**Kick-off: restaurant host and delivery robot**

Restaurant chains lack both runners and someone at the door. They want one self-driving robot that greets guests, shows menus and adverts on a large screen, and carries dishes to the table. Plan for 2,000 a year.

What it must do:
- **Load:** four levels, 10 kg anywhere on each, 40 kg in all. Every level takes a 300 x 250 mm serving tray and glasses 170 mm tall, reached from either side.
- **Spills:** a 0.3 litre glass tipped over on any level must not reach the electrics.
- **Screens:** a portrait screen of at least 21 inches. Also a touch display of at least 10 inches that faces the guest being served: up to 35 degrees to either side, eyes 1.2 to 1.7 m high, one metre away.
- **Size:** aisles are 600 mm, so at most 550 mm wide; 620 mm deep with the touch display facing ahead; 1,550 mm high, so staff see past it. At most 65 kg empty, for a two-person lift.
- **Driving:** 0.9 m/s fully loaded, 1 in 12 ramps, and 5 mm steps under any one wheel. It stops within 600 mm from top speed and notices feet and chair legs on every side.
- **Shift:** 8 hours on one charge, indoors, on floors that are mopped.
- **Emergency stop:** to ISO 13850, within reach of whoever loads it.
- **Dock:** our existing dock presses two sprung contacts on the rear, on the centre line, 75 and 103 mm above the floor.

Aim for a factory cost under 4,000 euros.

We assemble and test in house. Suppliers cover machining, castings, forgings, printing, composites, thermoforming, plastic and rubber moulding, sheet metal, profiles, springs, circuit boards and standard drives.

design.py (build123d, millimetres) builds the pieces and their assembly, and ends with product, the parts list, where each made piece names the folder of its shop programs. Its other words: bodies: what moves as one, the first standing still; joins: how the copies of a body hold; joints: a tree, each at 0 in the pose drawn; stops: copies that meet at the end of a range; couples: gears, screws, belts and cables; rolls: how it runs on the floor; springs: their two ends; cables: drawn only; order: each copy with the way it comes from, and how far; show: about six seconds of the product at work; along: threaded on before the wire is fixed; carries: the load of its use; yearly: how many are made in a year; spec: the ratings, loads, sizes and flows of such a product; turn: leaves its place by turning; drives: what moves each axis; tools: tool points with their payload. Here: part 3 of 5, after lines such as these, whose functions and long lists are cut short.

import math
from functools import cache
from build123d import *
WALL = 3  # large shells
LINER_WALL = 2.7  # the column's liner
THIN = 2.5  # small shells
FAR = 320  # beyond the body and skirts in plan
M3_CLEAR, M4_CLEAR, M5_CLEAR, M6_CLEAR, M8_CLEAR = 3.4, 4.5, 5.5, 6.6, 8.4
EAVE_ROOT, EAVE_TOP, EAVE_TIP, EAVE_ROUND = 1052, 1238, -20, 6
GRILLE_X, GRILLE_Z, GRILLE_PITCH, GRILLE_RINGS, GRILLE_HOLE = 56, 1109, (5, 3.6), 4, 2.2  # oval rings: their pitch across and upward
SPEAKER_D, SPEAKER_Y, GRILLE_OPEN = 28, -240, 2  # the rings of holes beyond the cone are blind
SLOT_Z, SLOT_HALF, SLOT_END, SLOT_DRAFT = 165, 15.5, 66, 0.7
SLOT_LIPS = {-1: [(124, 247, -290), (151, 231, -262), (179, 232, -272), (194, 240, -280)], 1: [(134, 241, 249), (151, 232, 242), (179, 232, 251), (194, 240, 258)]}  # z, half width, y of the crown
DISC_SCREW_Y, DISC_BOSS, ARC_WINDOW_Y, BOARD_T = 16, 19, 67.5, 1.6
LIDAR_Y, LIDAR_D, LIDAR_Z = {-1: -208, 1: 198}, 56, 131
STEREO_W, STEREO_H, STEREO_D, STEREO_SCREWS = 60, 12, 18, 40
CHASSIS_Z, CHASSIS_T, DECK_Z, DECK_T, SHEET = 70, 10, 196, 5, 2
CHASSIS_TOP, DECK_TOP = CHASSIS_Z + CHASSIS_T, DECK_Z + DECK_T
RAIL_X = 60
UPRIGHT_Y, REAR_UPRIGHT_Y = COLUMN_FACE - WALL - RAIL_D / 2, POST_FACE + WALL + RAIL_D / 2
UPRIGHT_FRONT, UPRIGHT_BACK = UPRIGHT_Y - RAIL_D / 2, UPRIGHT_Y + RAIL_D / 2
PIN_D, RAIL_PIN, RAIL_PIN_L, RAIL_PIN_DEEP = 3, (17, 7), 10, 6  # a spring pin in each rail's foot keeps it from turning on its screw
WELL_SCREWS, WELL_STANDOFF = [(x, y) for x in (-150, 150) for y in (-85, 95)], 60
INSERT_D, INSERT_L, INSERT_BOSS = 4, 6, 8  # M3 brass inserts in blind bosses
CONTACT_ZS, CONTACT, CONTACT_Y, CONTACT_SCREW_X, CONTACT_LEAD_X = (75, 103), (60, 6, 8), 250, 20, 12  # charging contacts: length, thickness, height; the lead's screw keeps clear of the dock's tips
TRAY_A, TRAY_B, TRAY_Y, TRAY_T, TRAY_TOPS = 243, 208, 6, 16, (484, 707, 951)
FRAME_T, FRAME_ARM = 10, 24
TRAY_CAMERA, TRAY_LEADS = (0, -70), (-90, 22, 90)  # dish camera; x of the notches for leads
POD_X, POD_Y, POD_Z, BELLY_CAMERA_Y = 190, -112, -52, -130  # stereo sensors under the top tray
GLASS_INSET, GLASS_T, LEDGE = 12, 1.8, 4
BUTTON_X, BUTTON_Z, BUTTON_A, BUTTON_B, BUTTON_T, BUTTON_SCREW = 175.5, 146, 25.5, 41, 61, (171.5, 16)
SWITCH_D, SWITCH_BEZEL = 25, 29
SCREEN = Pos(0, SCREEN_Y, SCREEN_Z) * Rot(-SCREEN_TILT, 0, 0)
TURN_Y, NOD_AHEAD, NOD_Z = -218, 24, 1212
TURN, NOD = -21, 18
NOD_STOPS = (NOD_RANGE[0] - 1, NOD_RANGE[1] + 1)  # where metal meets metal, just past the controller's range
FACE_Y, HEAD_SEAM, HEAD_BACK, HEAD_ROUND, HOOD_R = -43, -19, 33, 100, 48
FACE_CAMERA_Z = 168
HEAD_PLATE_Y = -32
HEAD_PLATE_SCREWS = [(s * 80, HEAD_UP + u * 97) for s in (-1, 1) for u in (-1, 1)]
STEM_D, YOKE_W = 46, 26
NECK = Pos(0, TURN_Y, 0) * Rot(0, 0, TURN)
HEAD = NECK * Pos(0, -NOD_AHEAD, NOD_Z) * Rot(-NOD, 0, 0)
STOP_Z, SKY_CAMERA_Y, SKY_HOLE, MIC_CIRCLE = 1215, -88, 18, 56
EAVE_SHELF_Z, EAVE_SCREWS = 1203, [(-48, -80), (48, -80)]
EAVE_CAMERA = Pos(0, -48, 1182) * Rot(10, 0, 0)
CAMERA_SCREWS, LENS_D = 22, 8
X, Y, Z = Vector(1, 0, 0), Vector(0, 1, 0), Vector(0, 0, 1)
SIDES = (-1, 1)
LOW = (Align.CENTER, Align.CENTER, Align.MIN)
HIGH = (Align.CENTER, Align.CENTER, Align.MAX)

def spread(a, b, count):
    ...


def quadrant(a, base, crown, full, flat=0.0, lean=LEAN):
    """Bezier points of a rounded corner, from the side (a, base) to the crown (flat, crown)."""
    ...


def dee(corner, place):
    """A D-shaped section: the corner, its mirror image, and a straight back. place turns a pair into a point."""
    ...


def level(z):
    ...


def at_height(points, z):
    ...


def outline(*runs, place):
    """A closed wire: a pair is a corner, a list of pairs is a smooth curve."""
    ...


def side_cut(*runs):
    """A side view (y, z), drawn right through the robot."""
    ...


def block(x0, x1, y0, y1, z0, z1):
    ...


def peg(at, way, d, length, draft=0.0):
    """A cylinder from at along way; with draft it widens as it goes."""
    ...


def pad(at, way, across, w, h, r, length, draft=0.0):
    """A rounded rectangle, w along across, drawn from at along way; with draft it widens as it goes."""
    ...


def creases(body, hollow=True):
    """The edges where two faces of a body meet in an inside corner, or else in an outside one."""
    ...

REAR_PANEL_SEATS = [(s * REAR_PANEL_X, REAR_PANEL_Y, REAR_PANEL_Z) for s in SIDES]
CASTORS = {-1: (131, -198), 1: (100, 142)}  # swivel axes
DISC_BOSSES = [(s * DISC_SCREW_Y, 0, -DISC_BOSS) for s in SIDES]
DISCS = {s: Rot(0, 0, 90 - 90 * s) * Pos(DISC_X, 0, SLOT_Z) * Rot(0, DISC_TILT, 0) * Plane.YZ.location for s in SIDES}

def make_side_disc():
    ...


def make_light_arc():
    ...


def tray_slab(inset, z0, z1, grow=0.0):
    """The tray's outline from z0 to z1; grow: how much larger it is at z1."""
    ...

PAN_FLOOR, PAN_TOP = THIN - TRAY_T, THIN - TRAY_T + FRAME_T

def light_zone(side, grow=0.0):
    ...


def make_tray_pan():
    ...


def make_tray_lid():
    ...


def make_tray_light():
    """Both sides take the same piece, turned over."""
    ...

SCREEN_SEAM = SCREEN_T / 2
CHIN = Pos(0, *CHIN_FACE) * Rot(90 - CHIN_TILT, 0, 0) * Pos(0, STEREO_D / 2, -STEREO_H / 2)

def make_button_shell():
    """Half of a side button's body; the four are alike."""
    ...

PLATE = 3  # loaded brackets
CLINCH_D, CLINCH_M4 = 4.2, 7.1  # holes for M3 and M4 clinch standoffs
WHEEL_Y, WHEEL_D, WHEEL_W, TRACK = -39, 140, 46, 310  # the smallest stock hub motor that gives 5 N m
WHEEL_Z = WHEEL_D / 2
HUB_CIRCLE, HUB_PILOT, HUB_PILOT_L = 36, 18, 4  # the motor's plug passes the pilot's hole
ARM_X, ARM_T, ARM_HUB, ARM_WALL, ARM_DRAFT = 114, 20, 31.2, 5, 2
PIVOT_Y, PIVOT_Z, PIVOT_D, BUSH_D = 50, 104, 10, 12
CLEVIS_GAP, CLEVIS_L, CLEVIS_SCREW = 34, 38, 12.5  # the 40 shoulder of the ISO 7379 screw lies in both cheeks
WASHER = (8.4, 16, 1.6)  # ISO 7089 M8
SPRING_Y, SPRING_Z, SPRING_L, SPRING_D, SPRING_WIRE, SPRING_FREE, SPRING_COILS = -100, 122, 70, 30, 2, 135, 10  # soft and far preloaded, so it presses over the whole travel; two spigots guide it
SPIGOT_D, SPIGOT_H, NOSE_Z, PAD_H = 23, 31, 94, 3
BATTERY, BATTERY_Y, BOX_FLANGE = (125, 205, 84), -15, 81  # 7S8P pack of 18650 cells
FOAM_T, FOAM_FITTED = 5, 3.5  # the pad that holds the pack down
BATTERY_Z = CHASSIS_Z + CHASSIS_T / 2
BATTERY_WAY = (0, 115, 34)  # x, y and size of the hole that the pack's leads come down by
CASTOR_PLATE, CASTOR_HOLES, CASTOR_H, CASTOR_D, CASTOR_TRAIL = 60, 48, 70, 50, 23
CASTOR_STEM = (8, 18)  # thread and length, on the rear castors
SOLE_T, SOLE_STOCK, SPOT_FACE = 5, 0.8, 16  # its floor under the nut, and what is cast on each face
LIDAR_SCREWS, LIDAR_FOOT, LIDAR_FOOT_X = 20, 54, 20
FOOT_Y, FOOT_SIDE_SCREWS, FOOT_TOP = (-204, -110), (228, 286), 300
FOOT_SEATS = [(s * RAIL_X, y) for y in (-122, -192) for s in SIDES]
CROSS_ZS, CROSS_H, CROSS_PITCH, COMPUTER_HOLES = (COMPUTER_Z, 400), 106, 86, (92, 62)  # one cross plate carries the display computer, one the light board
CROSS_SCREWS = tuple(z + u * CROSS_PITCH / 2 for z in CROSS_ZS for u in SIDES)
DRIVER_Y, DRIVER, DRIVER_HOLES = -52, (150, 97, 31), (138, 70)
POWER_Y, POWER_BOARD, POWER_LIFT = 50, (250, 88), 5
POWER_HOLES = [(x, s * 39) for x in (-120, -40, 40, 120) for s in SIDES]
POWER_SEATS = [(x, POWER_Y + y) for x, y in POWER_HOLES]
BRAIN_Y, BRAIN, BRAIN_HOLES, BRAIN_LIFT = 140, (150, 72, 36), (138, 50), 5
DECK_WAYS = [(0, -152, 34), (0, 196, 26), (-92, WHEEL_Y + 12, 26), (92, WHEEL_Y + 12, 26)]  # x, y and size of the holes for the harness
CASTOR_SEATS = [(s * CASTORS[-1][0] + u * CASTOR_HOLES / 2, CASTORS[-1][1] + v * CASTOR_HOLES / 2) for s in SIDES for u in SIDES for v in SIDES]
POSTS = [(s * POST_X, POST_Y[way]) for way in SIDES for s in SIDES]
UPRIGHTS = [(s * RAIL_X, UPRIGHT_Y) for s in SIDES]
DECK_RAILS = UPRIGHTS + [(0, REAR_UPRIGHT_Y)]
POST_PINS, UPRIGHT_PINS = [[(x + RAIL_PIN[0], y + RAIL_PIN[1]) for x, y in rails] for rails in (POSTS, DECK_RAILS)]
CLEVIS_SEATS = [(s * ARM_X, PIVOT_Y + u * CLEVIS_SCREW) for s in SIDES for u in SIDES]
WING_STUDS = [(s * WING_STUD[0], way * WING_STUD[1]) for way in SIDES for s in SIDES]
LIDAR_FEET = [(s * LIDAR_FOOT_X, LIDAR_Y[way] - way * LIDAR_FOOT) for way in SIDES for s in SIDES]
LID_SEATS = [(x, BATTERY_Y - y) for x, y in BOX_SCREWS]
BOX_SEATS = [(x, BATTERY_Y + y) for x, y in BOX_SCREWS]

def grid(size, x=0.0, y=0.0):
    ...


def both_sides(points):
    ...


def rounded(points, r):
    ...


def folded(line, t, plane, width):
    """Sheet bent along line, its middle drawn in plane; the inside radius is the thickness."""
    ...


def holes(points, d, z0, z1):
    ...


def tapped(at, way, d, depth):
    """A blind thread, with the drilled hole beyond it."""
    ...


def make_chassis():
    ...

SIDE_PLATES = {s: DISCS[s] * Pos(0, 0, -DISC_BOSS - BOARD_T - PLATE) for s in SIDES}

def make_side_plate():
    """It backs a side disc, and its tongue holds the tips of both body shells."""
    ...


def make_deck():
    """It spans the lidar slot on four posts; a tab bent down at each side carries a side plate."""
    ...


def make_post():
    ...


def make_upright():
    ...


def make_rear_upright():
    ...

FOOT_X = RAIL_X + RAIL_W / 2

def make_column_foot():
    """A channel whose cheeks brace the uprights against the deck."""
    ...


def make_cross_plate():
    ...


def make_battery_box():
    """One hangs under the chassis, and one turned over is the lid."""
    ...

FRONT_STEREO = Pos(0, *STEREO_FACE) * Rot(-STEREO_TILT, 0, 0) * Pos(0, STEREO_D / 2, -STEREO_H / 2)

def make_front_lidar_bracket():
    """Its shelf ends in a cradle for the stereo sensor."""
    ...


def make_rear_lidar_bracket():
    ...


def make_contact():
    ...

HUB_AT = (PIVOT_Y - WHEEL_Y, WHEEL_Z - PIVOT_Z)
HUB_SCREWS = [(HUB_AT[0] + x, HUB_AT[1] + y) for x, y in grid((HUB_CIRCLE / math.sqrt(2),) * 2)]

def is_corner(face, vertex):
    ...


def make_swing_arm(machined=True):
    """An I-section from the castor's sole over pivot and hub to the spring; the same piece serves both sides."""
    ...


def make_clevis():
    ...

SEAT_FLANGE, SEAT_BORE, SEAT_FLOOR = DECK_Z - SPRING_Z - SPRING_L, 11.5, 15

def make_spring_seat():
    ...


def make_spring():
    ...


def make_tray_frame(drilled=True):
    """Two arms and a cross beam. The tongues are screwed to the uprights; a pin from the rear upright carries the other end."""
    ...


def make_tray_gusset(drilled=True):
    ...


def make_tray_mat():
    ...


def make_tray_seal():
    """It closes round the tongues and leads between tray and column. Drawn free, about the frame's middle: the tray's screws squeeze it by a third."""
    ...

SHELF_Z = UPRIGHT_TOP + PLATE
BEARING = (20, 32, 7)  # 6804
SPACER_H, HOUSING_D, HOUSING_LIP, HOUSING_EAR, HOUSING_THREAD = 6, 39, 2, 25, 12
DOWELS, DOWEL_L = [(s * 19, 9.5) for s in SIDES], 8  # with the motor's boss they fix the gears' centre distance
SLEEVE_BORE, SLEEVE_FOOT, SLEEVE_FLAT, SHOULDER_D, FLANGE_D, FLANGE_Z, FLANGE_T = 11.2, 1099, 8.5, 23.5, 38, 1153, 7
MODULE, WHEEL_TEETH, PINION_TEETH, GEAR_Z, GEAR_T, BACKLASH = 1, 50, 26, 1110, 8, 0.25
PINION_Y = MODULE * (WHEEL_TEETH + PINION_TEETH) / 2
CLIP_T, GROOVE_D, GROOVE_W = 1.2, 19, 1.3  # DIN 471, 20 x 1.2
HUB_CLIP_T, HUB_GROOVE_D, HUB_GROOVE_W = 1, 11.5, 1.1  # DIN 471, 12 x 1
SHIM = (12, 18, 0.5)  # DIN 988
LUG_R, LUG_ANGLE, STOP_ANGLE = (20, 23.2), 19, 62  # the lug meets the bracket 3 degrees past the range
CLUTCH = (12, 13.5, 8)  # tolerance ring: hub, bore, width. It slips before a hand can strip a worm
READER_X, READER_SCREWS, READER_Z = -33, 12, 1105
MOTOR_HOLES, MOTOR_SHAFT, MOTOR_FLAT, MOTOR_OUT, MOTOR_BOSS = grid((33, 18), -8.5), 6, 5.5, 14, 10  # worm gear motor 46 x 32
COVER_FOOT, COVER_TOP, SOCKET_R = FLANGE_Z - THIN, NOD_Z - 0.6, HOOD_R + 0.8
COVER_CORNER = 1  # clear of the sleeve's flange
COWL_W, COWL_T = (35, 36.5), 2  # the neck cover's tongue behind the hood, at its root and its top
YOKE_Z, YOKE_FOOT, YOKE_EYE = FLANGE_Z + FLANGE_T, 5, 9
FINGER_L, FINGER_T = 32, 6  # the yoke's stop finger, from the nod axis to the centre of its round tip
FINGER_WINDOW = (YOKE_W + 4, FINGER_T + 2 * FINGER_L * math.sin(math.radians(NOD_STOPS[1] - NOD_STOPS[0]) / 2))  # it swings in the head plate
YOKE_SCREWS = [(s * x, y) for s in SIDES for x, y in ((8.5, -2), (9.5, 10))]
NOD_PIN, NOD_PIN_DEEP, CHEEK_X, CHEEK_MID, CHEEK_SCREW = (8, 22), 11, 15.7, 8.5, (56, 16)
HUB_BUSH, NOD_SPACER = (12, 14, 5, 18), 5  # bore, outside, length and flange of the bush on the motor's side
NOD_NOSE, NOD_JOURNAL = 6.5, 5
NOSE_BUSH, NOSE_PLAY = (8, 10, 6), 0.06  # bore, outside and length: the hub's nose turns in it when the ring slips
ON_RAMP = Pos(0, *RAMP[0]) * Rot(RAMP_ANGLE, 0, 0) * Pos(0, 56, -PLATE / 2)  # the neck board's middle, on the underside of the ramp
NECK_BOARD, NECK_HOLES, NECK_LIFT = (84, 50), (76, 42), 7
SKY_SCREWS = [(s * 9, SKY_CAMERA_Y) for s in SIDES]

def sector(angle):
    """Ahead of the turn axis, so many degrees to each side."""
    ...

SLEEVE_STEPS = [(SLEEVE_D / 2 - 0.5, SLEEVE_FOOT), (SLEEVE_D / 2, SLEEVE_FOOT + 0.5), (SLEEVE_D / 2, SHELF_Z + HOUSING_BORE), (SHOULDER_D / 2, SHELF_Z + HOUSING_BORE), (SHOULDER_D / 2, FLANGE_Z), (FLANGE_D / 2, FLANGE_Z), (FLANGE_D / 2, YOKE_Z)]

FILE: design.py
SLEEVE_FLAT_TOP, SLEEVE_THREAD = GEAR_Z + GEAR_T + 2, 6


def make_neck_sleeve():
    with BuildPart() as sleeve:
        with BuildSketch(Plane.XZ):
            Polygon((SLEEVE_BORE / 2, SLEEVE_FOOT), *SLEEVE_STEPS, (SLEEVE_BORE / 2, YOKE_Z), align=None)
            with Locations((GROOVE_D / 2, GEAR_Z)):
                Rectangle(2, GROOVE_W, align=(Align.MIN, Align.MAX), mode=Mode.SUBTRACT)
        revolve()
        add([block(-10, 10, s * SLEEVE_FLAT, s * 12, SLEEVE_FOOT - 1, SLEEVE_FLAT_TOP) for s in SIDES], mode=Mode.SUBTRACT)  # the wheel drives by these flats
        add([tapped((x, y, YOKE_Z), -Z, 3, SLEEVE_THREAD) for x, y in YOKE_SCREWS], mode=Mode.SUBTRACT)
    return sleeve.part


def gear(teeth):
    """An involute outline, 20 degrees, with a tooth on +x."""
    pitch = MODULE * teeth / 2
    base, floor, tip = pitch * math.cos(math.radians(20)), pitch - 1.25 * MODULE, pitch + MODULE
    involute = lambda r: math.tan(math.acos(min(base / r, 1))) - math.acos(min(base / r, 1))
    half = lambda r: (math.pi * MODULE / 2 - BACKLASH / 2) / (2 * pitch) + involute(pitch) - involute(r)
    runs = []
    for k in range(teeth):
        for side in SIDES:
            runs.append([(r * math.cos(2 * math.pi * k / teeth + side * half(r)), r * math.sin(2 * math.pi * k / teeth + side * half(r))) for r in spread(floor, tip, 5)[::-side]])
    return Face(outline(*runs, place=level(0)))


def make_neck_wheel():
    with BuildPart() as wheel:
        extrude(gear(WHEEL_TEETH), GEAR_T, Z)
        add(peg((0, 0, 0), Z, WHEEL_TEETH * MODULE - 7.5, GEAR_T - WALL, -2), mode=Mode.SUBTRACT)  # cored out to a rim and a web
        add([peg((0, 0, GEAR_T), -Z, SHOULDER_D + 1.5, GEAR_T, -1), peg((0, 0, GEAR_T), Z, SHOULDER_D + 0.3, SHELF_Z - GEAR_Z - GEAR_T, -0.6)])
        tall = SHELF_Z - GEAR_Z - GEAR_T - 0.2
        add(Pos(0, 0, GEAR_T) * (peg((0, 0, 0), Z, 2 * LUG_R[1], tall, -0.6).cut(peg((0, 0, 0), Z, 2 * LUG_R[0], tall, 0.6)) & Solid.extrude_taper(sector(LUG_ANGLE), Z * 8, 0.6)))
        add(peg((0, 0, 0), Z, BEARING[0] + 0.1, 20).cut(*[block(-10, 10, s * (SLEEVE_FLAT + 0.03), s * 12, -1, GEAR_T) for s in SIDES]), mode=Mode.SUBTRACT)
    return wheel.part


def make_neck_pinion():
    with BuildPart() as pinion:
        extrude(gear(PINION_TEETH), GEAR_T, Z)
        add([peg((0, 0, 0), Z, CLUTCH[1], GEAR_T), peg((0, 0, GEAR_T), -Z, CLUTCH[1] + 0.8, 0.4, -45)], mode=Mode.SUBTRACT)
    return pinion.part


def shaft_section():
    """The gear motors' flatted shaft, with 0.03 to slide in."""
    return Face(Wire.make_circle(MOTOR_SHAFT / 2 + 0.015)).cut(Pos(MOTOR_FLAT - MOTOR_SHAFT / 2 + 5.015, 0) * Face.make_rect(10, 10)).face()


CLUTCH_FLANGE, CLUTCH_HUB_L = (17, 1.5), 12.5
HUB_GROOVE_Z = CLUTCH_FLANGE[1] + GEAR_T + SHIM[2]


def make_clutch_hub():
    """The pinion's tolerance ring slips on it. Both stand on its flange, under a shim and a circlip."""
    with BuildPart() as hub:
        Cylinder(CLUTCH[0] / 2, CLUTCH_HUB_L, align=LOW)
        chamfer(hub.edges().group_by(Axis.Z)[-1], 0.3)
        Cylinder(CLUTCH_FLANGE[0] / 2, CLUTCH_FLANGE[1], align=LOW)
        add(Pos(0, 0, HUB_GROOVE_Z) * make_ring(HUB_GROOVE_D, SHIM[1], HUB_GROOVE_W), mode=Mode.SUBTRACT)
        extrude(shaft_section(), CLUTCH_HUB_L, Z, mode=Mode.SUBTRACT)
    return hub.part


NOD_COLLAR = NOD_NOSE + CLUTCH[2]
NOD_HUB_L = NOD_COLLAR + WASHER[2] + NOD_JOURNAL
NOSE_D = NOSE_BUSH[0] - NOSE_PLAY
YOKE_SEATS = [CLUTCH[1:], (NOSE_BUSH[1], NOD_COLLAR)]  # for ring and bush: size and depth
NOD_HUB_STEPS = [(NOSE_D / 2 - 0.3, 0), (NOSE_D / 2, 0.3), (NOSE_D / 2, NOD_NOSE + 0.2), (CLUTCH[0] / 2 - 0.5, NOD_NOSE + 0.2), (CLUTCH[0] / 2, NOD_NOSE + 0.7), (CLUTCH[0] / 2, NOD_COLLAR),
                 (WASHER[1] / 2, NOD_COLLAR), (WASHER[1] / 2, NOD_COLLAR + WASHER[2]), (HUB_BUSH[0] / 2, NOD_COLLAR + WASHER[2]), (HUB_BUSH[0] / 2, NOD_HUB_L - 0.5), (HUB_BUSH[0] / 2 - 0.5, NOD_HUB_L)]


def make_nod_hub():
    """The head's second trunnion. Only the tolerance ring grips it in the yoke: nose and journal run in bushes, and the motor's shaft slides in for the torque alone."""
    with BuildPart() as hub:
        with BuildSketch(Plane.XZ):
            Polygon((0, 0), *NOD_HUB_STEPS, (0, NOD_HUB_L), align=None)
        revolve()
        extrude(shaft_section(), NOD_HUB_L, Z, mode=Mode.SUBTRACT)
    return hub.part


SPACER_STEP = HUB_BUSH[2] - SHEET - 0.5


def make_nod_spacer():
    """Its stepped bore centres the motor's boss on the bush."""
    with BuildPart() as spacer:
        with BuildSketch(), Locations((-CHEEK_MID, 0)):
            RectangleRounded(44, 28, 3)
        extrude(amount=NOD_SPACER)
        add(holes(MOTOR_HOLES, M3_CLEAR, 0, NOD_SPACER) + holes([(0, 0)], MOTOR_BOSS, 0, NOD_SPACER) + [peg((0, 0, NOD_SPACER), -Z, HUB_BUSH[1], SPACER_STEP)], mode=Mode.SUBTRACT)
    return spacer.part


def neck_socket(grow=0.0):
    return Pos(0, -NOD_AHEAD, NOD_Z) * Solid.make_sphere(SOCKET_R + grow, Plane(Vector(), Z, X))


def neck_cup(inset=0.0):
    """The neck widens upward; with inset, the room inside it."""
    return peg((0, 0, COVER_FOOT + inset), Z, STEM_D - 0.6 - 2 * inset, COVER_TOP - COVER_FOOT, 0.6)


def cowl_outline():
    return Plane.XZ * rounded(both_sides([(COWL_W[0] / 2, YOKE_Z + YOKE_FOOT), (COWL_W[1] / 2, COVER_TOP)]), 5)


def make_neck_cover():
    """The dark neck, a cup under the sleeve's flange. The head's hood rides in its socket, and its cowl keeps fingers out of the hood's slot at every nod."""
    with BuildPart() as cover:
        extrude(cowl_outline(), HOOD_R, Y)
        add(neck_socket(COWL_T), mode=Mode.INTERSECT)
        add(neck_cup())
        add([neck_cup(THIN), neck_socket()], mode=Mode.SUBTRACT)
        fillet(creases(cover.part).group_by(Axis.Z)[0], COVER_CORNER)
        add(holes([(0, 0)], SHOULDER_D + 0.3, COVER_FOOT, FLANGE_Z), mode=Mode.SUBTRACT)
    return cover.part


def yoke_section():
    eye = Vector(-NOD_AHEAD, NOD_Z)
    tip = eye - X.rotate(Axis.Z, -sum(NOD_STOPS) / 2) * FINGER_L
    with BuildSketch() as section:
        Polygon((-15, YOKE_Z), (15, YOKE_Z), (15, YOKE_Z + YOKE_FOOT), (-8, YOKE_Z + YOKE_FOOT), (-NOD_AHEAD + 4, NOD_Z), (-NOD_AHEAD - 4, NOD_Z), (-15, YOKE_Z + YOKE_FOOT), align=None)
        with Locations(eye):
            Circle(YOKE_EYE)
        SlotCenterPoint((eye + tip) / 2, tip, FINGER_T)
        fillet([v for v in section.vertices() if abs(abs(v.X) - 15) > 0.01 and is_corner(section.face(), v)], 4.2)
    return section.sketch


def make_neck_yoke():
    with BuildPart() as yoke:
        extrude(Plane.YZ * yoke_section(), YOKE_W / 2, both=True)
        add([peg((-YOKE_W / 2, -NOD_AHEAD, NOD_Z), X, NOD_PIN[0], YOKE_W), *[peg((YOKE_W / 2, -NOD_AHEAD, NOD_Z), -X, *bore) for bore in YOKE_SEATS]], mode=Mode.SUBTRACT)
        add(holes(YOKE_SCREWS, M3_CLEAR, YOKE_Z, YOKE_Z + YOKE_FOOT + 0.5) + holes([(0, 0)], SLEEVE_BORE, YOKE_Z, YOKE_Z + YOKE_FOOT + 0.5), mode=Mode.SUBTRACT)
    return yoke.part


CHEEK_Y = HEAD_PLATE_Y + PLATE
CHEEK_SEATS = [(s * CHEEK_SCREW[0], CHEEK_MID + u * CHEEK_SCREW[1]) for s in SIDES for u in SIDES]


def make_nod_bracket():
    """One carries the large bush and the motor; the other, turned over, the small bush and the angle sensor."""
    x, y = CHEEK_X + SHEET / 2, CHEEK_Y + SHEET / 2
    with BuildPart() as bracket:
        add(folded([(x, 14), (x, y), (CHEEK_SCREW[0] + 6, y)], SHEET, Plane.XY.offset(CHEEK_MID), 2 * CHEEK_SCREW[1] + 12))
        add([peg((0, v, -u), X, M3_CLEAR, 20) for u, v in MOTOR_HOLES] + [peg((0, 0, 0), X, HUB_BUSH[1], 20), peg((0, 0, 2 * CHEEK_MID), X, NOD_PIN[0] + 2, 20)], mode=Mode.SUBTRACT)
        add([peg((x, CHEEK_Y, z), Y, M3_CLEAR, SHEET) for x, z in CHEEK_SEATS[2:]], mode=Mode.SUBTRACT)
    return bracket.part


def make_head_plate():
    (x0, z0), (_, z1) = HEAD_PLATE_SCREWS[2], HEAD_PLATE_SCREWS[3]
    edge = [(x0 - 22, z0 + 9), (x0 - 8, z0 - 7), (x0 + 7, z0 - 7), (x0 + 7, z0 + 7), (62, z0 + 30), (62, z1 - 36), (x0 + 7, z1 - 7), (x0 + 7, z1 + 7), (x0 - 8, z1 + 7), (x0 - 40, z1 - 18)]
    with BuildPart() as plate:
        with BuildSketch():
            add(rounded(both_sides(edge), 4))
            RectangleRounded(*FINGER_WINDOW, 1.5, mode=Mode.SUBTRACT)
            with Locations((0, 86)):
                RectangleRounded(92, 84, 10, mode=Mode.SUBTRACT)
            with Locations(HEAD_PLATE_SCREWS):
                Circle(M3_CLEAR / 2, mode=Mode.SUBTRACT)
            with Locations(CHEEK_SEATS):
                Circle(1.5, mode=Mode.SUBTRACT)
        extrude(amount=PLATE)
    return plate.part


DISC_BOARD, DISC_PLUG = (44, 136), (16, 53)
POWER_PLUGS = {"battery": (-112, -24), "drives": (108, -24), "contacts": (-72, -10), "socket": (-38, -10), "switch": (-116, -2), "stop": (22, -3), "link": (56, 37),
               "computer": (-66, 38), "left disc": (-117, 26), "slot": (-117, 14), "right disc": (-92, 37), "column": (4, 38), "neck": (110, 37)}
LIGHT_BOARD = (100, 70)
LIGHT_PLUGS = {"supply": (-24, -24), "computer": (-24, 24), "link": (6, 26)}
STRIP_PLUGS = {(s, k): (s * 42, 12 - 12 * k) for k in range(len(TRAY_TOPS)) for s in SIDES}  # by side and tray
NECK_PLUGS = {"supply": (-28, -19), "link": (-17.5, -19), "turn sensor": (-6, -19), "nod sensor": (5.5, -19), "nod motor": (16, -19), "turn motor": (26, -19)}


def make_board(size, fixings):
    with BuildPart() as board:
        with BuildSketch():
            RectangleRounded(*size, 3)
            with Locations(fixings):
                Circle(1.6, mode=Mode.SUBTRACT)
        extrude(amount=BOARD_T)
    return board.part


def make_power_board():
    return make_board(POWER_BOARD, POWER_HOLES)


def make_light_board():
    return make_board(LIGHT_BOARD, grid(COMPUTER_HOLES))


def make_neck_board():
    return make_board(NECK_BOARD, grid(NECK_HOLES))


def make_disc_board():
    return make_board(DISC_BOARD, [p[:2] for p in DISC_BOSSES])


# ======== Bought parts, drawn to their outside sizes

HEADS = {"button": {3: (5.7, 1.65, 2), 4: (7.6, 2.2, 2.5), 5: (9.5, 2.75, 3), 6: (10.5, 3.3, 4)}, "cap": {3: (5.5, 3, 2.5), 4: (7, 4, 3), 6: (10, 6, 5)}}  # ISO 7380 and ISO 4762: diameter, height, key


def socket(top, key, depth):
    with BuildSketch(Plane.XY.offset(top), mode=Mode.PRIVATE) as hexagon:
        RegularPolygon(key / 2, 6, major_radius=False)
    return Solid.extrude(hexagon.sketch.face(), Z * -depth)


def turned(*points):
    """A body of revolution about z, from pairs of radius and height."""
    return Solid.revolve(Face(outline(*points, place=lambda r, z: Vector(r, 0, z))), 360, Axis.Z)


def make_screw(d, length, kind="button"):
    """The origin is under the head, and the shank points down."""
    across, high, key = HEADS[kind][d]
    crown = [(across / 2, 0.15 * high), (0.4 * across, 0.62 * high), (0.22 * across, high)] if kind == "button" else (across / 2, high)
    with BuildPart() as screw:
        add(turned((0, -length), (0.38 * d, -length), (d / 2, 0.12 * d - length), (d / 2, 0), (across / 2, 0), crown, (0, high)))
        add(socket(high, key, 0.6 * high), mode=Mode.SUBTRACT)
    return screw.part


COVER_SCREW_L = 10


def make_cover_screw():
    """ISO 7380-2 M4: its flange spreads the load on a moulding."""
    with BuildPart() as screw:
        add(make_screw(4, COVER_SCREW_L))
        Cylinder(4.7, 0.8, align=LOW)
    return screw.part


def make_insert():
    with BuildPart() as insert:
        Cylinder(INSERT_D / 2, INSERT_L, align=HIGH)
        Hole(1.5)
    return insert.part


def make_spring_pin():
    with BuildPart() as pin:
        Cylinder(PIN_D / 2, RAIL_PIN_L, align=HIGH)
        chamfer(pin.edges().filter_by(GeomType.CIRCLE), 0.3)
        Hole(PIN_D / 2 - 0.6)
        add(block(-0.18, 0.18, 0, PIN_D, -RAIL_PIN_L, 0), mode=Mode.SUBTRACT)
    return pin.part


def make_sunk_screw(length):
    """ISO 10642 M3."""
    with BuildPart() as screw:
        add(turned((0, -length), (1.2, -length), (1.5, 0.3 - length), (1.5, -1.86), (3.36, 0), (0, 0)))
        add(socket(0, 2, 1.2), mode=Mode.SUBTRACT)
    return screw.part


def make_tapping_screw(length):
    with BuildPart() as screw:
        add(turned((0, -length), (0.3, -length), (1.45, 2.3 - length), (1.45, 0), (2.75, 0), (2.75, 1.4), (1.8, 2.4), (0, 2.4)))
        add([block(-1.4, 1.4, -0.3, 0.3, 1.2, 3), block(-0.3, 0.3, -1.4, 1.4, 1.2, 3)], mode=Mode.SUBTRACT)
    return screw.part


SHOULDER_SCREWS = {"pivot": (10, 40, 8, 13, 16, 7, 5), "tray": (6, 30, 5, 9.5, 10, 4.5, 3)}  # ISO 7379: shoulder, its length, thread, its length, head, its height, key


def make_shoulder_screw(d, length, thread, run, across, high, key):
    with BuildPart() as screw:
        add(turned((0, -length - run), (0.4 * thread, -length - run), (thread / 2, 0.6 - length - run), (thread / 2, -length), (d / 2 - 0.02, -length), (d / 2 - 0.02, 0), (across / 2, 0), (across / 2, high), (0, high)))
        add(socket(high, key, 0.6 * high), mode=Mode.SUBTRACT)
    return screw.part


def make_nut(flats, height, bore, round_top=0.0):
    with BuildPart() as nut:
        add(socket(height, flats, height))
        if round_top:
            Cylinder(flats / 2 - 0.4, round_top, align=LOW)
        Hole(bore / 2)
    return nut.part


def make_standoff():
    with BuildPart() as standoff:
        add(socket(WELL_STANDOFF, 7, WELL_STANDOFF))
        add([peg((0, 0, 0), Z, 4, 10), peg((0, 0, WELL_STANDOFF), -Z, 4, 10)], mode=Mode.SUBTRACT)
    return standoff.part


def make_ring(bore, outside, height):
    with BuildPart() as ring:
        Cylinder(outside / 2, height, align=LOW)
        if bore:
            Hole(bore / 2)
    return ring.part


def make_bush(bore, outside, length, flange):
    with BuildPart() as bush:
        add(turned((bore / 2 + 0.02, 1), (flange / 2, 1), (flange / 2, 0), (outside / 2, 0), (outside / 2, 1.5 - length), (outside / 2 - 0.4, 1 - length), (bore / 2 + 0.02, 1 - length)))
    return bush.part


def make_hole_plug():
    with BuildPart() as plug:
        add(turned((0, 1.5), (5, 1.2), (5.5, 0), (4, 0), (4, -THIN), (4.4, -THIN - 0.3), (3.4, -8), (3, -8), (3, 0), (0, 0)))
        add([block(-5, 5, -0.5, 0.5, -8, 0), block(-0.5, 0.5, -5, 5, -8, 0)], mode=Mode.SUBTRACT)
    return plug.part


def make_grommet(hole, plate):
    """It stands on the plate's underside."""
    bore, lip = hole / 2 - 3, hole / 2 + 1.2
    with BuildPart() as grommet:
        add(turned((bore, -2), (hole / 2, -2), (lip, -0.8), (lip, 0), (hole / 2, 0), (hole / 2, plate), (lip, plate), (lip, plate + 0.8), (hole / 2, plate + 2), (bore, plate + 2)))
    return grommet.part


TERMINAL_T, TERMINAL_X, TERMINAL_H = 0.8, 6, 9


def make_ring_terminal():
    """Its barrel stands up beside the ring."""
    with BuildPart() as terminal:
        add([peg((0, 0, 0), Z, 6, TERMINAL_T), block(0, TERMINAL_X, -1.5, 1.5, 0, TERMINAL_T), peg((TERMINAL_X, 0, 0), Z, 3.4, TERMINAL_H)])
        add(peg((0, 0, 0), Z, 3.2, TERMINAL_T), mode=Mode.SUBTRACT)
    return terminal.part


def make_rubber_pad():
    with BuildPart() as rubber:
        Cone(4.2, 5, PAD_H, align=HIGH)
    return rubber.part


def make_circlip(groove, t, wide):
    with BuildPart() as clip:
        add(make_ring(groove, groove + 2 * wide, t))
        add(block(-1.5, 1.5, 0, groove, 0, t), mode=Mode.SUBTRACT)
    return clip.part


def castor_race():
    """Ball race and king pin."""
    return turned((0, -2), (14.4, -2), (18.4, -5.6), (4, -5.6), (4, -12.2), (5.8, -12.2), (3.6, -14), (0, -14))


def make_castor_stem():
    d, length = CASTOR_STEM
    with BuildPart() as stem:
        add([turned((0, -2), (13, -2), (13, 0), (d / 2, 0), (d / 2, length - 1), (d / 2 - 1, length), (0, length)), castor_race()])
    return stem.part


def make_castor_plate():
    with BuildPart() as plate:
        add(pad((0, 0, 0), -Z, X, CASTOR_PLATE, CASTOR_PLATE, 5, 2))
        add(holes(grid((CASTOR_HOLES, CASTOR_HOLES)), 6.2, -2, 0), mode=Mode.SUBTRACT)
        add(castor_race())
    return plate.part


CASTOR_AXLE = Vector(0, CASTOR_TRAIL, CASTOR_D / 2 - CASTOR_H)


def make_castor_fork():
    with BuildPart() as fork:
        add(folded([(-13.5, -60), (-13.5, -11), (13.5, -11), (13.5, -60)], 2, Plane.XZ, 80))
        add(side_cut((-20, -9), (20, -9), (31, -44), (27, -52), (18, -52), (-20, -17)), mode=Mode.INTERSECT)
        add([turned((4.1, -10), (20, -10), (18.4, -5.7), (4.1, -5.7)), peg(CASTOR_AXLE - X * 18, X, 6, 36)])
        add([peg(CASTOR_AXLE + X * s * 14.5, X * s, 10, 4) for s in SIDES])
        add(peg((0, 0, -14), Z, 8.2, 10), mode=Mode.SUBTRACT)
    return fork.part


def make_castor_wheel():
    with BuildPart() as wheel:
        add(peg(CASTOR_AXLE - X * 10, X, CASTOR_D, 20))
        fillet(wheel.edges().filter_by(GeomType.CIRCLE), 3)
        add([peg(CASTOR_AXLE + X * s * 8, X * s, CASTOR_D - 18, 2, 30) for s in SIDES], mode=Mode.SUBTRACT)  # the centre lies back from the tread
        add(peg(CASTOR_AXLE - X * 12.3, X, 15, 24.6))
        add(peg(CASTOR_AXLE - X * 13, X, 6.2, 26), mode=Mode.SUBTRACT)
    return wheel.part


HUB_GAP = TRACK / 2 - WHEEL_W / 2 - ARM_X - ARM_T / 2  # from the flange's face to the tyre
HUB_THREADS = [(x - HUB_AT[0], y - HUB_AT[1]) for x, y in HUB_SCREWS]


def make_hub_stator():
    """Flange, hollow axle and wound stator of the hub motor."""
    with BuildPart() as stator:
        add(turned((4, -HUB_PILOT_L), (HUB_PILOT / 2 - 0.1, -HUB_PILOT_L), (HUB_PILOT / 2 - 0.1, 0), (25, 0), (25, 12.5), (7.5, 12.5), (7.5, 19), (46, 19), (46, 45), (7.5, 45), (7.5, 49), (0, 49), (0, 8), (4, 8)))
        add(holes(HUB_THREADS, 6, 0, 11.5), mode=Mode.SUBTRACT)
    return stator.part


def make_hub_rotor():
    """Magnet drum and end covers, on the motor's two sealed bearings."""
    with BuildPart() as rotor:
        add(turned((7.55, 12.7), (34, 12.7), (40, HUB_GAP + 2), (53, HUB_GAP + 2), (53, HUB_GAP + WHEEL_W - 2), (44, HUB_GAP + WHEEL_W - 2), (40, 50.5), (30, 50.5), (29, 52), (26, 52), (25, 50.5), (14, 50.5), (12, 53), (0, 53), (0, 49.2), (7.55, 49.2), (7.55, 45.5), (46.6, 45.5), (46.6, 18.5), (7.55, 18.5)))
    return rotor.part


def make_tyre():
    with BuildPart() as tyre:
        with Locations((0, 0, HUB_GAP)):
            Cylinder(WHEEL_D / 2, WHEEL_W, align=LOW)
        fillet(tyre.edges().filter_by(GeomType.CIRCLE), 8)
        Hole(53)
        add([Pos(0, 0, HUB_GAP + WHEEL_W / 2 - 1 + z) * make_ring(WHEEL_D - 4, WHEEL_D + 2, 2).solid() for z in (-9, 0, 9)], mode=Mode.SUBTRACT)
    return tyre.part


def make_gear_motor():
    """Worm gear motor 46 x 32: the shaft stands on z, the motor lies at -x."""
    with BuildPart() as motor:
        add([pad((-8.5, 0, 0), -Z, X, 46, 32, 3, 25), peg((0, 0, 0), Z, MOTOR_BOSS - 0.04, 0.8), peg((-31.5, 0, -12.5), -X, 24.4, 31), peg((-62.5, 0, -12.5), -X, 10, 2.4)])
        add([block(-62.5, -68, s * 8 - 0.25, s * 8 + 0.25, -14, -11) for s in SIDES])
        add(holes(MOTOR_HOLES, 3, -6, 0) + holes([(0, 0)], MOTOR_SHAFT + 0.1, -22, 1), mode=Mode.SUBTRACT)
    return motor.part


def make_motor_shaft():
    with BuildPart() as shaft:
        add(peg((0, 0, -21.9), Z, MOTOR_SHAFT, 21.9 + MOTOR_OUT))
        chamfer(shaft.edges().filter_by(GeomType.CIRCLE), 0.4)
        add(block(MOTOR_FLAT - MOTOR_SHAFT / 2, 5, -5, 5, MOTOR_OUT - 11, MOTOR_OUT), mode=Mode.SUBTRACT)
    return shaft.part


BATTERY_SOCKETS = [(-8, 17, 9), (11, 7, 6)]  # keyed, for power and for the gauge: x, width, height
SOCKET_DROP, SOCKET_L, PLUG_L, PLUG_WALL = 22, 8, 30, 1.5  # they stand on the pack's rear face, in the open under the chassis


def socket_nose(w, h, play=0.0):
    """A socket of the pack, along y, with the barb that its plug's latch takes."""
    return [pad((0, 0, 0), Y, X, w + 2 * play, h + 2 * play, 2, SOCKET_L + play), pad((0, SOCKET_L / 2, 0), -Z, X, 3 + 2 * play, 2 + 2 * play, 0, h / 2 + 0.5 + play)]


def make_battery():
    with BuildPart() as battery:
        add(pad((0, 0, -BATTERY[2] / 2), Z, X, *BATTERY[:2], 5, BATTERY[2]))
        fillet(battery.edges().group_by(Axis.Z)[0] + battery.edges().group_by(Axis.Z)[-1], 3)
        add([Pos(x, BATTERY[1] / 2, -SOCKET_DROP) * part for x, w, h in BATTERY_SOCKETS for part in socket_nose(w, h)])
    return battery.part


def make_battery_plug(w, h):
    """An angled plug: its lead leaves upward."""
    with BuildPart() as plug:
        add(pad((0, 0, 0), Y, X, w + 2 * PLUG_WALL, h + 2 * PLUG_WALL, 3, PLUG_L))
        add(socket_nose(w, h, 0.05), mode=Mode.SUBTRACT)
    return plug.part


def make_foam_pad():
    """Drawn free: the pack squeezes it by 30%."""
    with BuildPart() as foam:
        Box(100, 150, FOAM_T, align=HIGH)
    return foam.part


def make_flanged_case(size, fixings, sockets):
    """The servo driver or the navigation computer: a finned case on a flange, with keyed sockets on its top."""
    with BuildPart() as case:
        add([pad((0, 0, 0), Z, X, *size[:2], 3, 3), pad((0, 0, 0), Z, X, fixings[0] - 14, size[1], 3, size[2])])
        add(holes(grid(fixings), M4_CLEAR, 0, 3) + [block(x - 1.5, x + 1.5, -size[1] / 2 + 20, size[1] / 2 - 20, size[2] - 5, size[2]) for x in range(-36, 37, 6)], mode=Mode.SUBTRACT)
        add([pad((x, y, size[2]), Z, X, 12, 9, 1, 5) for x, y in sockets])
    return case.part


DRIVER_SOCKETS = [(-52, 12), (52, 12), (0, 40), (-30, 40), (30, 40)]
BRAIN_SOCKETS = [(x, -28) for x in spread(-52.5, 52.5, 8)] + [(0, 28)]
COMPUTER_LIFT, COMPUTER_SOCKET = 8 - SHEET, (9, 6, 6.5)
COMPUTER_SOCKETS = {  # one keyed socket for each lead: its place, and the way that it opens
    **{name: (Vector(x, 31), Y) for name, x in zip(("neck", "microphones", "face panel", "face camera", "eave camera"), (-30, -18, -6, 6, 30))},
    **{name: (Vector(x, -31), -Y) for name, x in (("supply", -24), ("network", -12), ("lights", 6), ("tray camera", 22))},
    **{(name, s): (Vector(s * 46, y), X * s) for name, y in (("pod", 0), ("loudspeaker", -14)) for s in SIDES}, "top tray camera": (Vector(46, 14), X),
    **{("switch", s): (Vector(s * 31, 14), Z) for s in SIDES}, "screen panel": (Vector(-31, -14), Z), "chin": (Vector(31, -14), Z)}


def make_display_computer():
    wide, deep, high = COMPUTER_SOCKET
    with BuildPart() as computer:
        add([pad((0, 0, 0), Z, X, COMPUTER_HOLES[0] + 8, COMPUTER_HOLES[1] + 8, 2, BOARD_T), pad((0, 0, 0), Z, X, 40, 36, 1, 11)])
        add([pad(at, Z, Y if way.X else X, wide, deep, 0, high) for at, way in COMPUTER_SOCKETS.values()])
        add(holes(grid(COMPUTER_HOLES), 3.2, 0, BOARD_T) + [block(x - 1, x + 1, -18, 18, 4, 11) for x in range(-15, 16, 5)], mode=Mode.SUBTRACT)
    return computer.part


LIDAR_THREADS = grid((2 * LIDAR_SCREWS, 2 * LIDAR_SCREWS))[::3]


def make_lidar():
    with BuildPart() as lidar:
        add([pad((0, 0, 0), Z, X, 50, 50, 6, 12), peg((0, 0, 12), Z, LIDAR_D, 34, -2)])
        fillet(lidar.edges().group_by(Axis.Z)[-1], 2)
        add(holes(LIDAR_THREADS, 3, 0, 7), mode=Mode.SUBTRACT)
    return lidar.part


def make_stereo_sensor():
    """It looks along -y."""
    with BuildPart() as sensor:
        add(pad((0, -STEREO_D / 2, STEREO_H / 2), Y, X, STEREO_W, STEREO_H, 3, STEREO_D))
        add(holes([(s * STEREO_SCREWS / 2, 0) for s in SIDES], 3, 0, 7) + [peg((x, -STEREO_D / 2, STEREO_H / 2), Y, 5, 0.6) for x in (-20, -5, 20)], mode=Mode.SUBTRACT)
    return sensor.part


def make_camera():
    """It looks along -z, through the wall that it is screwed to."""
    with BuildPart() as camera:
        add([pad((0, 0, 0), Z, X, CAMERA_SCREWS + 8, 12, 2, 6.5), peg((0, 0, 0), -Z, LENS_D, 2.5)])
        add(holes([(s * CAMERA_SCREWS / 2, 0) for s in SIDES], 3, 0, 6.5), mode=Mode.SUBTRACT)
    return camera.part


def make_sky_camera():
    with BuildPart() as camera:
        add([pad((0, 0, 0), Z, X, 26, 26, 2, 16), peg((0, 0, 0), Z, 16, EAVE_TOP - EAVE_SHELF_Z - 1)])
        fillet(camera.edges().group_by(Axis.Z)[-1], 3)
        add(holes([(x, 0) for x, _ in SKY_SCREWS], 3, 0, 7), mode=Mode.SUBTRACT)
    return camera.part


def make_panel(size):
    with BuildPart() as panel:
        Box(size[0], size[2], size[1], align=(Align.CENTER, Align.MIN, Align.CENTER))
    return panel.part

def make_speaker():
    rim = SPEAKER_D / 2
    with BuildPart() as speaker:
        add(turned((0, -1), (5, -2), (rim - 2.5, -0.6), (rim - 2, 0), (rim, 0), (rim, -1.1), (rim - 3, -3.1), (6.75, -3.1), (6.75, -5), (0, -5)))
    return speaker.part


def make_turn_reader():
    with BuildPart() as reader:
        add(block(READER_X - 5, -15.8, -10, 10, -4, 0))
        add(holes([(READER_X, s * READER_SCREWS / 2) for s in SIDES], 3.2, -4, 0), mode=Mode.SUBTRACT)
    return reader.part


def make_nod_sensor():
    """A capped angle sensor with the gear motor's hole pattern."""
    with BuildPart() as sensor:
        add(pad((-8.5, 0, 0), -Z, X, 41, 26, 4, 14))
        add(holes(MOTOR_HOLES[::3], 3, -6, 0) + holes([(0, 0)], 12, -10.5, 0), mode=Mode.SUBTRACT)
    return sensor.part


def make_stop_body():
    with BuildPart() as body:
        add(turned((0, -9.5), (8, -9.5), (8, 0), (13, 0), (13, 1), (6.7, 1), (6.7, -8), (0, -8)))
    return body.part


def make_stop_head():
    with BuildPart() as head:
        add(turned((0, -3.5), (6.6, -3.5), (6.6, 5.2), (10, 5.2), (14, 12), (14, 19), (13, 20), (0, 20)))
    return head.part


def make_stop_contacts():
    with BuildPart() as contacts:
        add([pad((0, 0, -9.5), -Z, X, 20, 20, 2, 6), pad((0, 0, -15.5), -Z, X, 17.5, 18, 0, 12.5)] + [pad((x, y, -28), -Z, X, 2.8, 0.5, 0, 6) for x, y in grid((9, 13))])
    return contacts.part


def make_panel_part(thread, bezel, deep):
    """The power switch or the charge socket."""
    with BuildPart() as part:
        add(turned((0, -deep), (thread / 2, -deep), (thread / 2, 0), (bezel / 2, 0), (bezel / 2 - 1, 2), (thread / 2 - 2, 2), (thread / 2 - 2, 1), (0, 1)))
    return part.part


def make_side_switch():
    """A flat piezo switch with a ring of light; its groove sits in the two button shells."""
    body, bezel = SWITCH_D / 2, SWITCH_BEZEL / 2
    with BuildPart() as switch:
        add(turned((0, -14), (body, -14), (body, -8.5), (bezel - 0.5, -8.5), (bezel - 0.5, -6.5), (body, -6.5), (body, 0), (bezel, 0), (bezel - 0.5, 1), (bezel - 1.5, 1), (bezel - 1.5, 0.6), (bezel - 3, 0.6), (bezel - 3, 1), (0, 1)))
    return switch.part


def make_tray_strip():
    with BuildPart() as strip:
        add(tray_slab(3.05, PAN_FLOOR + 1, PAN_TOP - 1))
        add(light_zone(1, -6), mode=Mode.INTERSECT)
        add(tray_slab(4.8, PAN_FLOOR, PAN_TOP), mode=Mode.SUBTRACT)
    return strip.part


SLOT_FLOOR = Pos(0, -SLOT_END - SLOT_HALF, SLOT_Z - SLOT_HALF) * Rot(SLOT_DRAFT, 0, 0) * Pos(0, SLOT_END + SLOT_HALF, 0)


def make_slot_strip():
    _, a, crown = SLOT_LIPS[-1][1]
    with BuildPart() as strip:
        extrude(Face(dee(quadrant(a - 1, 0, crown + 1, 0.66), level(0))), 4, Z)
        add([Solid.extrude(Face(dee(quadrant(a - 13, 1, crown + 13, 0.66), level(-1))), Z * 6), block(-FAR, FAR, -110, 10, -1, 5)], mode=Mode.SUBTRACT)
    return strip.part


# ======== Where everything lies


def seat(at, up, across=None):
    """A place whose z is up: for a screw, the way its head looks."""
    return Plane(Vector(at), x_dir=across, z_dir=Vector(up)).location


def seats(points, up):
    return [seat(p, up) for p in points]


def turned_over(z):
    return Pos(0, 0, z) * Rot(0, 180, 0) * Pos(0, 0, -z)


CASTOR_PLACES = [Pos(s * x, y, CHASSIS_Z) for x, y in CASTORS.values() for s in SIDES]
BOX_PLACE = Pos(0, BATTERY_Y, BATTERY_Z)
BATTERY_PLACE = BOX_PLACE * Pos(0, 0, -FOAM_FITTED / 2)
BATTERY_PLUGS = [BATTERY_PLACE * Pos(x, BATTERY[1] / 2, -SOCKET_DROP) for x, _, _ in BATTERY_SOCKETS]
PIVOTS = {s: Vector(s * ARM_X, PIVOT_Y, PIVOT_Z) for s in SIDES}
HUBS = {s: seat((s * (ARM_X + ARM_T / 2), WHEEL_Y, WHEEL_Z), X * s, Y) for s in SIDES}
CLEVIS_HALF = CLEVIS_GAP / 2 + PLATE
DROOP, BUMP = 4.1, 4.5  # the arm's travel in degrees: the tyre follows the floor from 9 under the castors' plane to 10 above it
TERMINALS = [seat((s * CONTACT_LEAD_X, CONTACT_Y, z), -Y, -X * s) for s, z in zip(SIDES, CONTACT_ZS)]
POWER_PLACE = Pos(0, POWER_Y, DECK_TOP + POWER_LIFT)
DRIVER_PLACE, BRAIN_PLACE = Pos(0, DRIVER_Y, DECK_TOP), Pos(0, BRAIN_Y, DECK_TOP + BRAIN_LIFT)
CROSS_PLACES = [seat((0, UPRIGHT_FRONT, z), -Y, X) for z in CROSS_ZS]
COMPUTER_PLACE, LIGHT_PLACE = [place * Pos(0, 0, SHEET + COMPUTER_LIFT) for place in CROSS_PLACES]
DISC_BOARDS = {s: DISCS[s] * Pos(0, 0, -DISC_BOSS - BOARD_T) for s in SIDES}
TRAYS = [Pos(0, TRAY_Y, top) for top in TRAY_TOPS]
TRAY_SIDES = [tray * side for tray in TRAYS for side in (turned_over(PAN_FLOOR + FRAME_T / 2), Pos())]
PODS = [TRAYS[2] * Pos(s * POD_X, POD_Y, POD_Z + THIN) * Rot(0, 0, 90 * s) for s in SIDES]
DISH_CAMERAS = [TRAYS[1] * Pos(*TRAY_CAMERA, PAN_FLOOR), TRAYS[2] * Pos(0, BELLY_CAMERA_Y, POD_Z + THIN), EAVE_CAMERA * Pos(0, 0, LINER_WALL)]
STOP = seat((0, EAVE_TIP, STOP_Z), Y, X)
POWER_SWITCH, CHARGE_SOCKET = seats(REAR_PANEL_SEATS, Y)
SPEAKERS = seats([(s * GRILLE_X, SPEAKER_Y, GRILLE_Z) for s in SIDES], -Y)
CHIN_STEREO = SCREEN * CHIN
BUTTONS = {s: SCREEN * Pos(s * BUTTON_X, SCREEN_SEAM, BUTTON_Z) * Rot(0, 90 - 90 * s, 0) for s in SIDES}
BEARING_ZS = (SHELF_Z, SHELF_Z + BEARING[2] + SPACER_H)
PINION = Pos(0, TURN_Y + PINION_Y, 0) * Rot(0, 0, -90 - TURN * WHEEL_TEETH / PINION_TEETH)
READER = Pos(0, TURN_Y, READER_Z)
READER_SEATS = [(READER_X, TURN_Y + s * READER_SCREWS / 2) for s in SIDES]
NECK_BOARD_PLACE = ON_RAMP * Pos(0, 0, -NECK_LIFT) * Rot(180, 0, 0)
MIC_RING = Pos(0, SKY_CAMERA_Y, EAVE_TOP - WALL - BOARD_T)
NOD_AXIS = NECK * Pos(0, -NOD_AHEAD, NOD_Z)
NOD_MOTOR_X = CHEEK_X + SHEET + NOD_SPACER
NOD_MOTOR, NOD_SENSOR = HEAD * seat((NOD_MOTOR_X, 0, 0), -X, -Z), HEAD * seat((-CHEEK_X - SHEET, 0, 0), X, -Z)
CLUTCHES = [PINION * Pos(0, 0, GEAR_Z + GEAR_T) * Rot(180, 0, 0), NOD_AXIS * seat((YOKE_W / 2, 0, 0), -X, Z)]
CLUTCH_HUB = PINION * Pos(0, 0, GEAR_Z - CLUTCH_FLANGE[1])
PIN_END = NOD_PIN_DEEP - YOKE_W / 2 - NOD_PIN[1]
FACE_CAMERA = HEAD * seat((0, FACE_Y + LEDGE, FACE_CAMERA_Z), Y, X)

if __name__ == "__main__":
    m3x6, m3x8, m3x10, m3x12, m3x20 = [make_screw(3, length) for length in (6, 8, 10, 12, 20)]
    m4x8, m4x12, cap_m4x6, cover_screw = make_screw(4, 8), make_screw(4, 12), make_screw(4, 6, "cap"), make_cover_screw()
    m5x8, m5x10, m5x20, m5x30 = [make_screw(5, length) for length in (8, 10, 20, 30)]
    m6x10, m6x16, m6x20 = [make_screw(6, length) for length in (10, 16, 20)]
    cap_m3x10, cap_m6x30, sunk_m3x8 = make_screw(3, 10, "cap"), make_screw(6, 30, "cap"), make_sunk_screw(8)
    tapping_short, tapping_long = make_tapping_screw(9.5), make_tapping_screw(13)
    standoff_8, standoff_10, standoff_20 = [make_ring(3, CLINCH_D, length) for length in (8, 10, 20)]
    pivot_screw, tray_pin = [make_shoulder_screw(*sizes) for sizes in SHOULDER_SCREWS.values()]
    pivot_nut, castor_stem, well_standoff, pivot_bush, rubber_pad = make_nut(13, 6.8, 8, 9.2), make_castor_stem(), make_standoff(), make_bush(PIVOT_D, BUSH_D, 10, 18), make_rubber_pad()
    castor_plate, castor_fork, castor_wheel, stator, rotor, tyre = make_castor_plate(), make_castor_fork(), make_castor_wheel(), make_hub_stator(), make_hub_rotor(), make_tyre()
    post, upright, battery_box, clevis, arm, spring, spring_seat = make_post(), make_upright(), make_battery_box(), make_clevis(), make_swing_arm(), make_spring(), make_spring_seat()
    lidar, stereo, camera, speaker, side_switch = make_lidar(), make_stereo_sensor(), make_camera(), make_speaker(), make_side_switch()
    disc, arc, disc_board, contact, button_shell = make_side_disc(), make_light_arc(), make_disc_board(), make_contact(), make_button_shell()
    tray_frame, pan, lid, mat, light, strip, gusset = make_tray_frame(), make_tray_pan(), make_tray_lid(), make_tray_mat(), make_tray_light(), make_tray_strip(), make_tray_gusset()
    tray_seal, outer_ring, inner_ring = make_tray_seal(), make_ring(24.2, BEARING[1], BEARING[2]), make_ring(BEARING[0], 23.8, BEARING[2])
    gear_motor, motor_shaft, nod_bracket, motor_grommet = make_gear_motor(), make_motor_shaft(), make_nod_bracket(), make_grommet(DECK_WAYS[2][2], DECK_T)
    terminal, lead_bush, cross_plate, side_plate = make_ring_terminal(), make_bush(8, HUB_PILOT, ARM_T - HUB_PILOT_L, HUB_PILOT + 4), make_cross_plate(), make_side_plate()
    washer, spring_pin, dowel, insert, standoff_m4 = make_ring(*WASHER), make_spring_pin(), make_ring(0, PIN_D, DOWEL_L), make_insert(), make_ring(4, CLINCH_M4, DECK_T + BRAIN_LIFT)
    tolerance_ring = make_ring(CLUTCH[0] - 0.06, CLUTCH[1] + 0.06, CLUTCH[2])

    assembly = Compound(children=[
        Pos() * make_chassis(),  # Chassis-1
        *[place * castor_plate for place in CASTOR_PLACES[:2]],  # Castor plate
        *[place * castor_stem for place in CASTOR_PLACES[2:]],  # Castor stem
        *[place * castor_fork for place in CASTOR_PLACES],  # Castor fork
        *[place * castor_wheel for place in CASTOR_PLACES],  # Castor wheel
        *[place * m6x10 for place in seats(at_height(CASTOR_SEATS, CHASSIS_Z - 2), -Z)],  # Castor screw
        *[place * Pos(0, 0, SOLE_T) * pivot_nut for place in CASTOR_PLACES[2:]],  # Castor nut
        *[Pos(x, y, CHASSIS_TOP) * post for x, y in POSTS],  # Post
        *[place * m6x20 for place in seats(at_height(POSTS, CHASSIS_Z), -Z)],  # Post screw
        *[Pos(p) * spring_pin for p in at_height(POST_PINS, CHASSIS_TOP + RAIL_PIN_DEEP) + at_height(UPRIGHT_PINS, DECK_TOP + RAIL_PIN_DEEP)],  # Rail pin
        BATTERY_PLACE * make_battery(),  # Battery-1
        BATTERY_PLUGS[0] * make_battery_plug(*BATTERY_SOCKETS[0][1:]),  # Battery plug-1
        BATTERY_PLUGS[1] * make_battery_plug(*BATTERY_SOCKETS[1][1:]),  # Gauge plug-1
        Pos(*BATTERY_WAY[:2], CHASSIS_Z) * make_grommet(BATTERY_WAY[2], CHASSIS_T),  # Chassis grommet-1
        *[BOX_PLACE * Rot(turn, 0, 0) * battery_box for turn in (0, 180)],  # Battery box
        BOX_PLACE * Pos(0, 0, (BATTERY[2] + FOAM_FITTED) / 2) * make_foam_pad(),  # Foam pad-1
        *[place * m4x8 for place in seats(at_height(BOX_SEATS, CHASSIS_Z - SHEET), -Z) + seats(at_height(LID_SEATS, CHASSIS_TOP + SHEET), Z)],  # Battery box screw
        *[Pos(PIVOTS[s]) * Rot(0, 0, 90 - 90 * s) * clevis for s in SIDES],  # Clevis
        *[Pos(x, y, CHASSIS_TOP + PLATE) * m5x10 for x, y in CLEVIS_SEATS],  # Clevis screw
        *[seat((s * ARM_X, SPRING_Y, CHASSIS_TOP), -Z) * rubber_pad for s in SIDES],  # Droop pad
        *[seat(PIVOTS[s], -X, -Y) * arm for s in SIDES],  # Swing arm
        *[seat(PIVOTS[s] + X * u * ARM_HUB / 2, X * u) * pivot_bush for u in SIDES for s in SIDES],  # Pivot bush
        *[seat(PIVOTS[s] + X * s * CLEVIS_HALF, X * s) * pivot_screw for s in SIDES],  # Pivot screw
        *[seat(PIVOTS[s] - X * s * CLEVIS_HALF, -X * s) * washer for s in SIDES],  # Pivot washer
        *[seat(PIVOTS[s] - X * s * (CLEVIS_HALF + WASHER[2]), -X * s) * pivot_nut for s in SIDES],  # Pivot nut
        *[seat((s * (ARM_X - ARM_T / 2), WHEEL_Y, WHEEL_Z), -X * s, Y) * lead_bush for s in SIDES],  # Lead bush
        *[HUBS[s] * stator for s in SIDES],  # Hub stator
        *[HUBS[s] * rotor for s in SIDES],  # Hub rotor
        *[HUBS[s] * tyre for s in SIDES],  # Tyre
        *[HUBS[s] * seat((x, y, -ARM_T), -Z) * cap_m6x30 for s in SIDES for x, y in HUB_THREADS],  # Hub screw
        *[Pos(s * ARM_X, SPRING_Y, SPRING_Z) * spring for s in SIDES],  # Spring
        Pos(0, LIDAR_Y[-1], 0) * make_front_lidar_bracket(),  # Front lidar bracket-1
        Pos(0, LIDAR_Y[1], 0) * Rot(0, 0, 180) * make_rear_lidar_bracket(),  # Rear lidar bracket-1
        *[Pos(x, y, CHASSIS_TOP + SHEET) * m4x8 for x, y in LIDAR_FEET],  # Lidar bracket screw
        *[Pos(0, LIDAR_Y[way], LIDAR_Z) * lidar for way in SIDES],  # Lidar
        *[seat((x, LIDAR_Y[way] + y, LIDAR_Z - SHEET), -Z) * m3x8 for way in SIDES for x, y in LIDAR_THREADS],  # Lidar screw
        *[place * stereo for place in (FRONT_STEREO, CHIN_STEREO, *PODS)],  # Stereo sensor
        *[place * seat((s * STEREO_SCREWS / 2, 0, -wall), -Z) * m3x8 for place, wall in zip((FRONT_STEREO, CHIN_STEREO, *PODS), (SHEET, THIN, THIN, THIN)) for s in SIDES],  # Stereo screw
        Pos() * make_deck(),  # Deck-1
        *[Pos(x, y, DECK_TOP + PLATE * (y < 0)) * m6x20 for x, y in POSTS],  # Deck screw
        *[seat((s * ARM_X, SPRING_Y, DECK_Z), -Z) * spring_seat for s in SIDES],  # Spring seat
        *[seat((s * ARM_X, SPRING_Y, DECK_Z - SEAT_FLOOR), -Z) * m5x20 for s in SIDES],  # Seat screw
        *[Pos(x, y, DECK_TOP) * upright for x, y in UPRIGHTS],  # Upright
        Pos(0, REAR_UPRIGHT_Y, DECK_TOP) * make_rear_upright(),  # Rear upright-1
        *[place * m6x20 for place in seats(at_height(DECK_RAILS, DECK_Z), -Z)],  # Upright screw
        Pos() * make_column_foot(),  # Column foot-1
        *[Pos(x, y, DECK_TOP + PLATE) * m5x8 for x, y in FOOT_SEATS],  # Foot screw
        *[seat((s * (FOOT_X + PLATE), UPRIGHT_Y, z), X * s) * m5x8 for s in SIDES for z in FOOT_SIDE_SCREWS],  # Cheek screw
        Pos(*DECK_WAYS[0][:2], DECK_Z) * make_grommet(DECK_WAYS[0][2], DECK_T + PLATE),  # Front grommet-1
        Pos(*DECK_WAYS[1][:2], DECK_Z) * make_grommet(DECK_WAYS[1][2], DECK_T),  # Rear grommet-1
        *[Pos(x, y, DECK_Z) * motor_grommet for x, y, _ in DECK_WAYS[2:]],  # Motor grommet
        *[Pos(x, y, DECK_TOP) * cap_m4x6 for x, y in WING_STUDS],  # Wing stud
        DRIVER_PLACE * make_flanged_case(DRIVER, DRIVER_HOLES, DRIVER_SOCKETS),  # Servo driver-1
        *[Pos(x, y, DECK_Z) * standoff_m4 for x, y in grid(BRAIN_HOLES, 0, BRAIN_Y)],  # Case standoff
        BRAIN_PLACE * make_flanged_case(BRAIN, BRAIN_HOLES, BRAIN_SOCKETS),  # Navigation computer-1
        *[place * Pos(x, y, 3) * m4x8 for place, fixings in ((DRIVER_PLACE, DRIVER_HOLES), (BRAIN_PLACE, BRAIN_HOLES)) for x, y in grid(fixings)],  # Case screw
        POWER_PLACE * make_power_board(),  # Power board-1
        *[Pos(x, y, DECK_Z) * standoff_10 for x, y in POWER_SEATS],  # Power standoff
        *[POWER_PLACE * Pos(x, y, BOARD_T) * m3x6 for x, y in POWER_HOLES],  # Power board screw
        *[place * cross_plate for place in CROSS_PLACES],  # Cross plate
        *[seat((s * RAIL_X, UPRIGHT_FRONT - SHEET, z), -Y) * m4x8 for s in SIDES for z in CROSS_SCREWS],  # Cross plate screw
        *[place * Pos(x, y, 0) * standoff_8 for place in CROSS_PLACES for x, y in grid(COMPUTER_HOLES)],  # Computer standoff
        COMPUTER_PLACE * make_display_computer(),  # Display computer-1
        LIGHT_PLACE * make_light_board(),  # Light board-1
        *[place * Pos(x, y, BOARD_T) * m3x6 for place in (COMPUTER_PLACE, LIGHT_PLACE) for x, y in grid(COMPUTER_HOLES)],  # Computer screw
        *[SIDE_PLATES[s] * side_plate for s in SIDES],  # Side plate
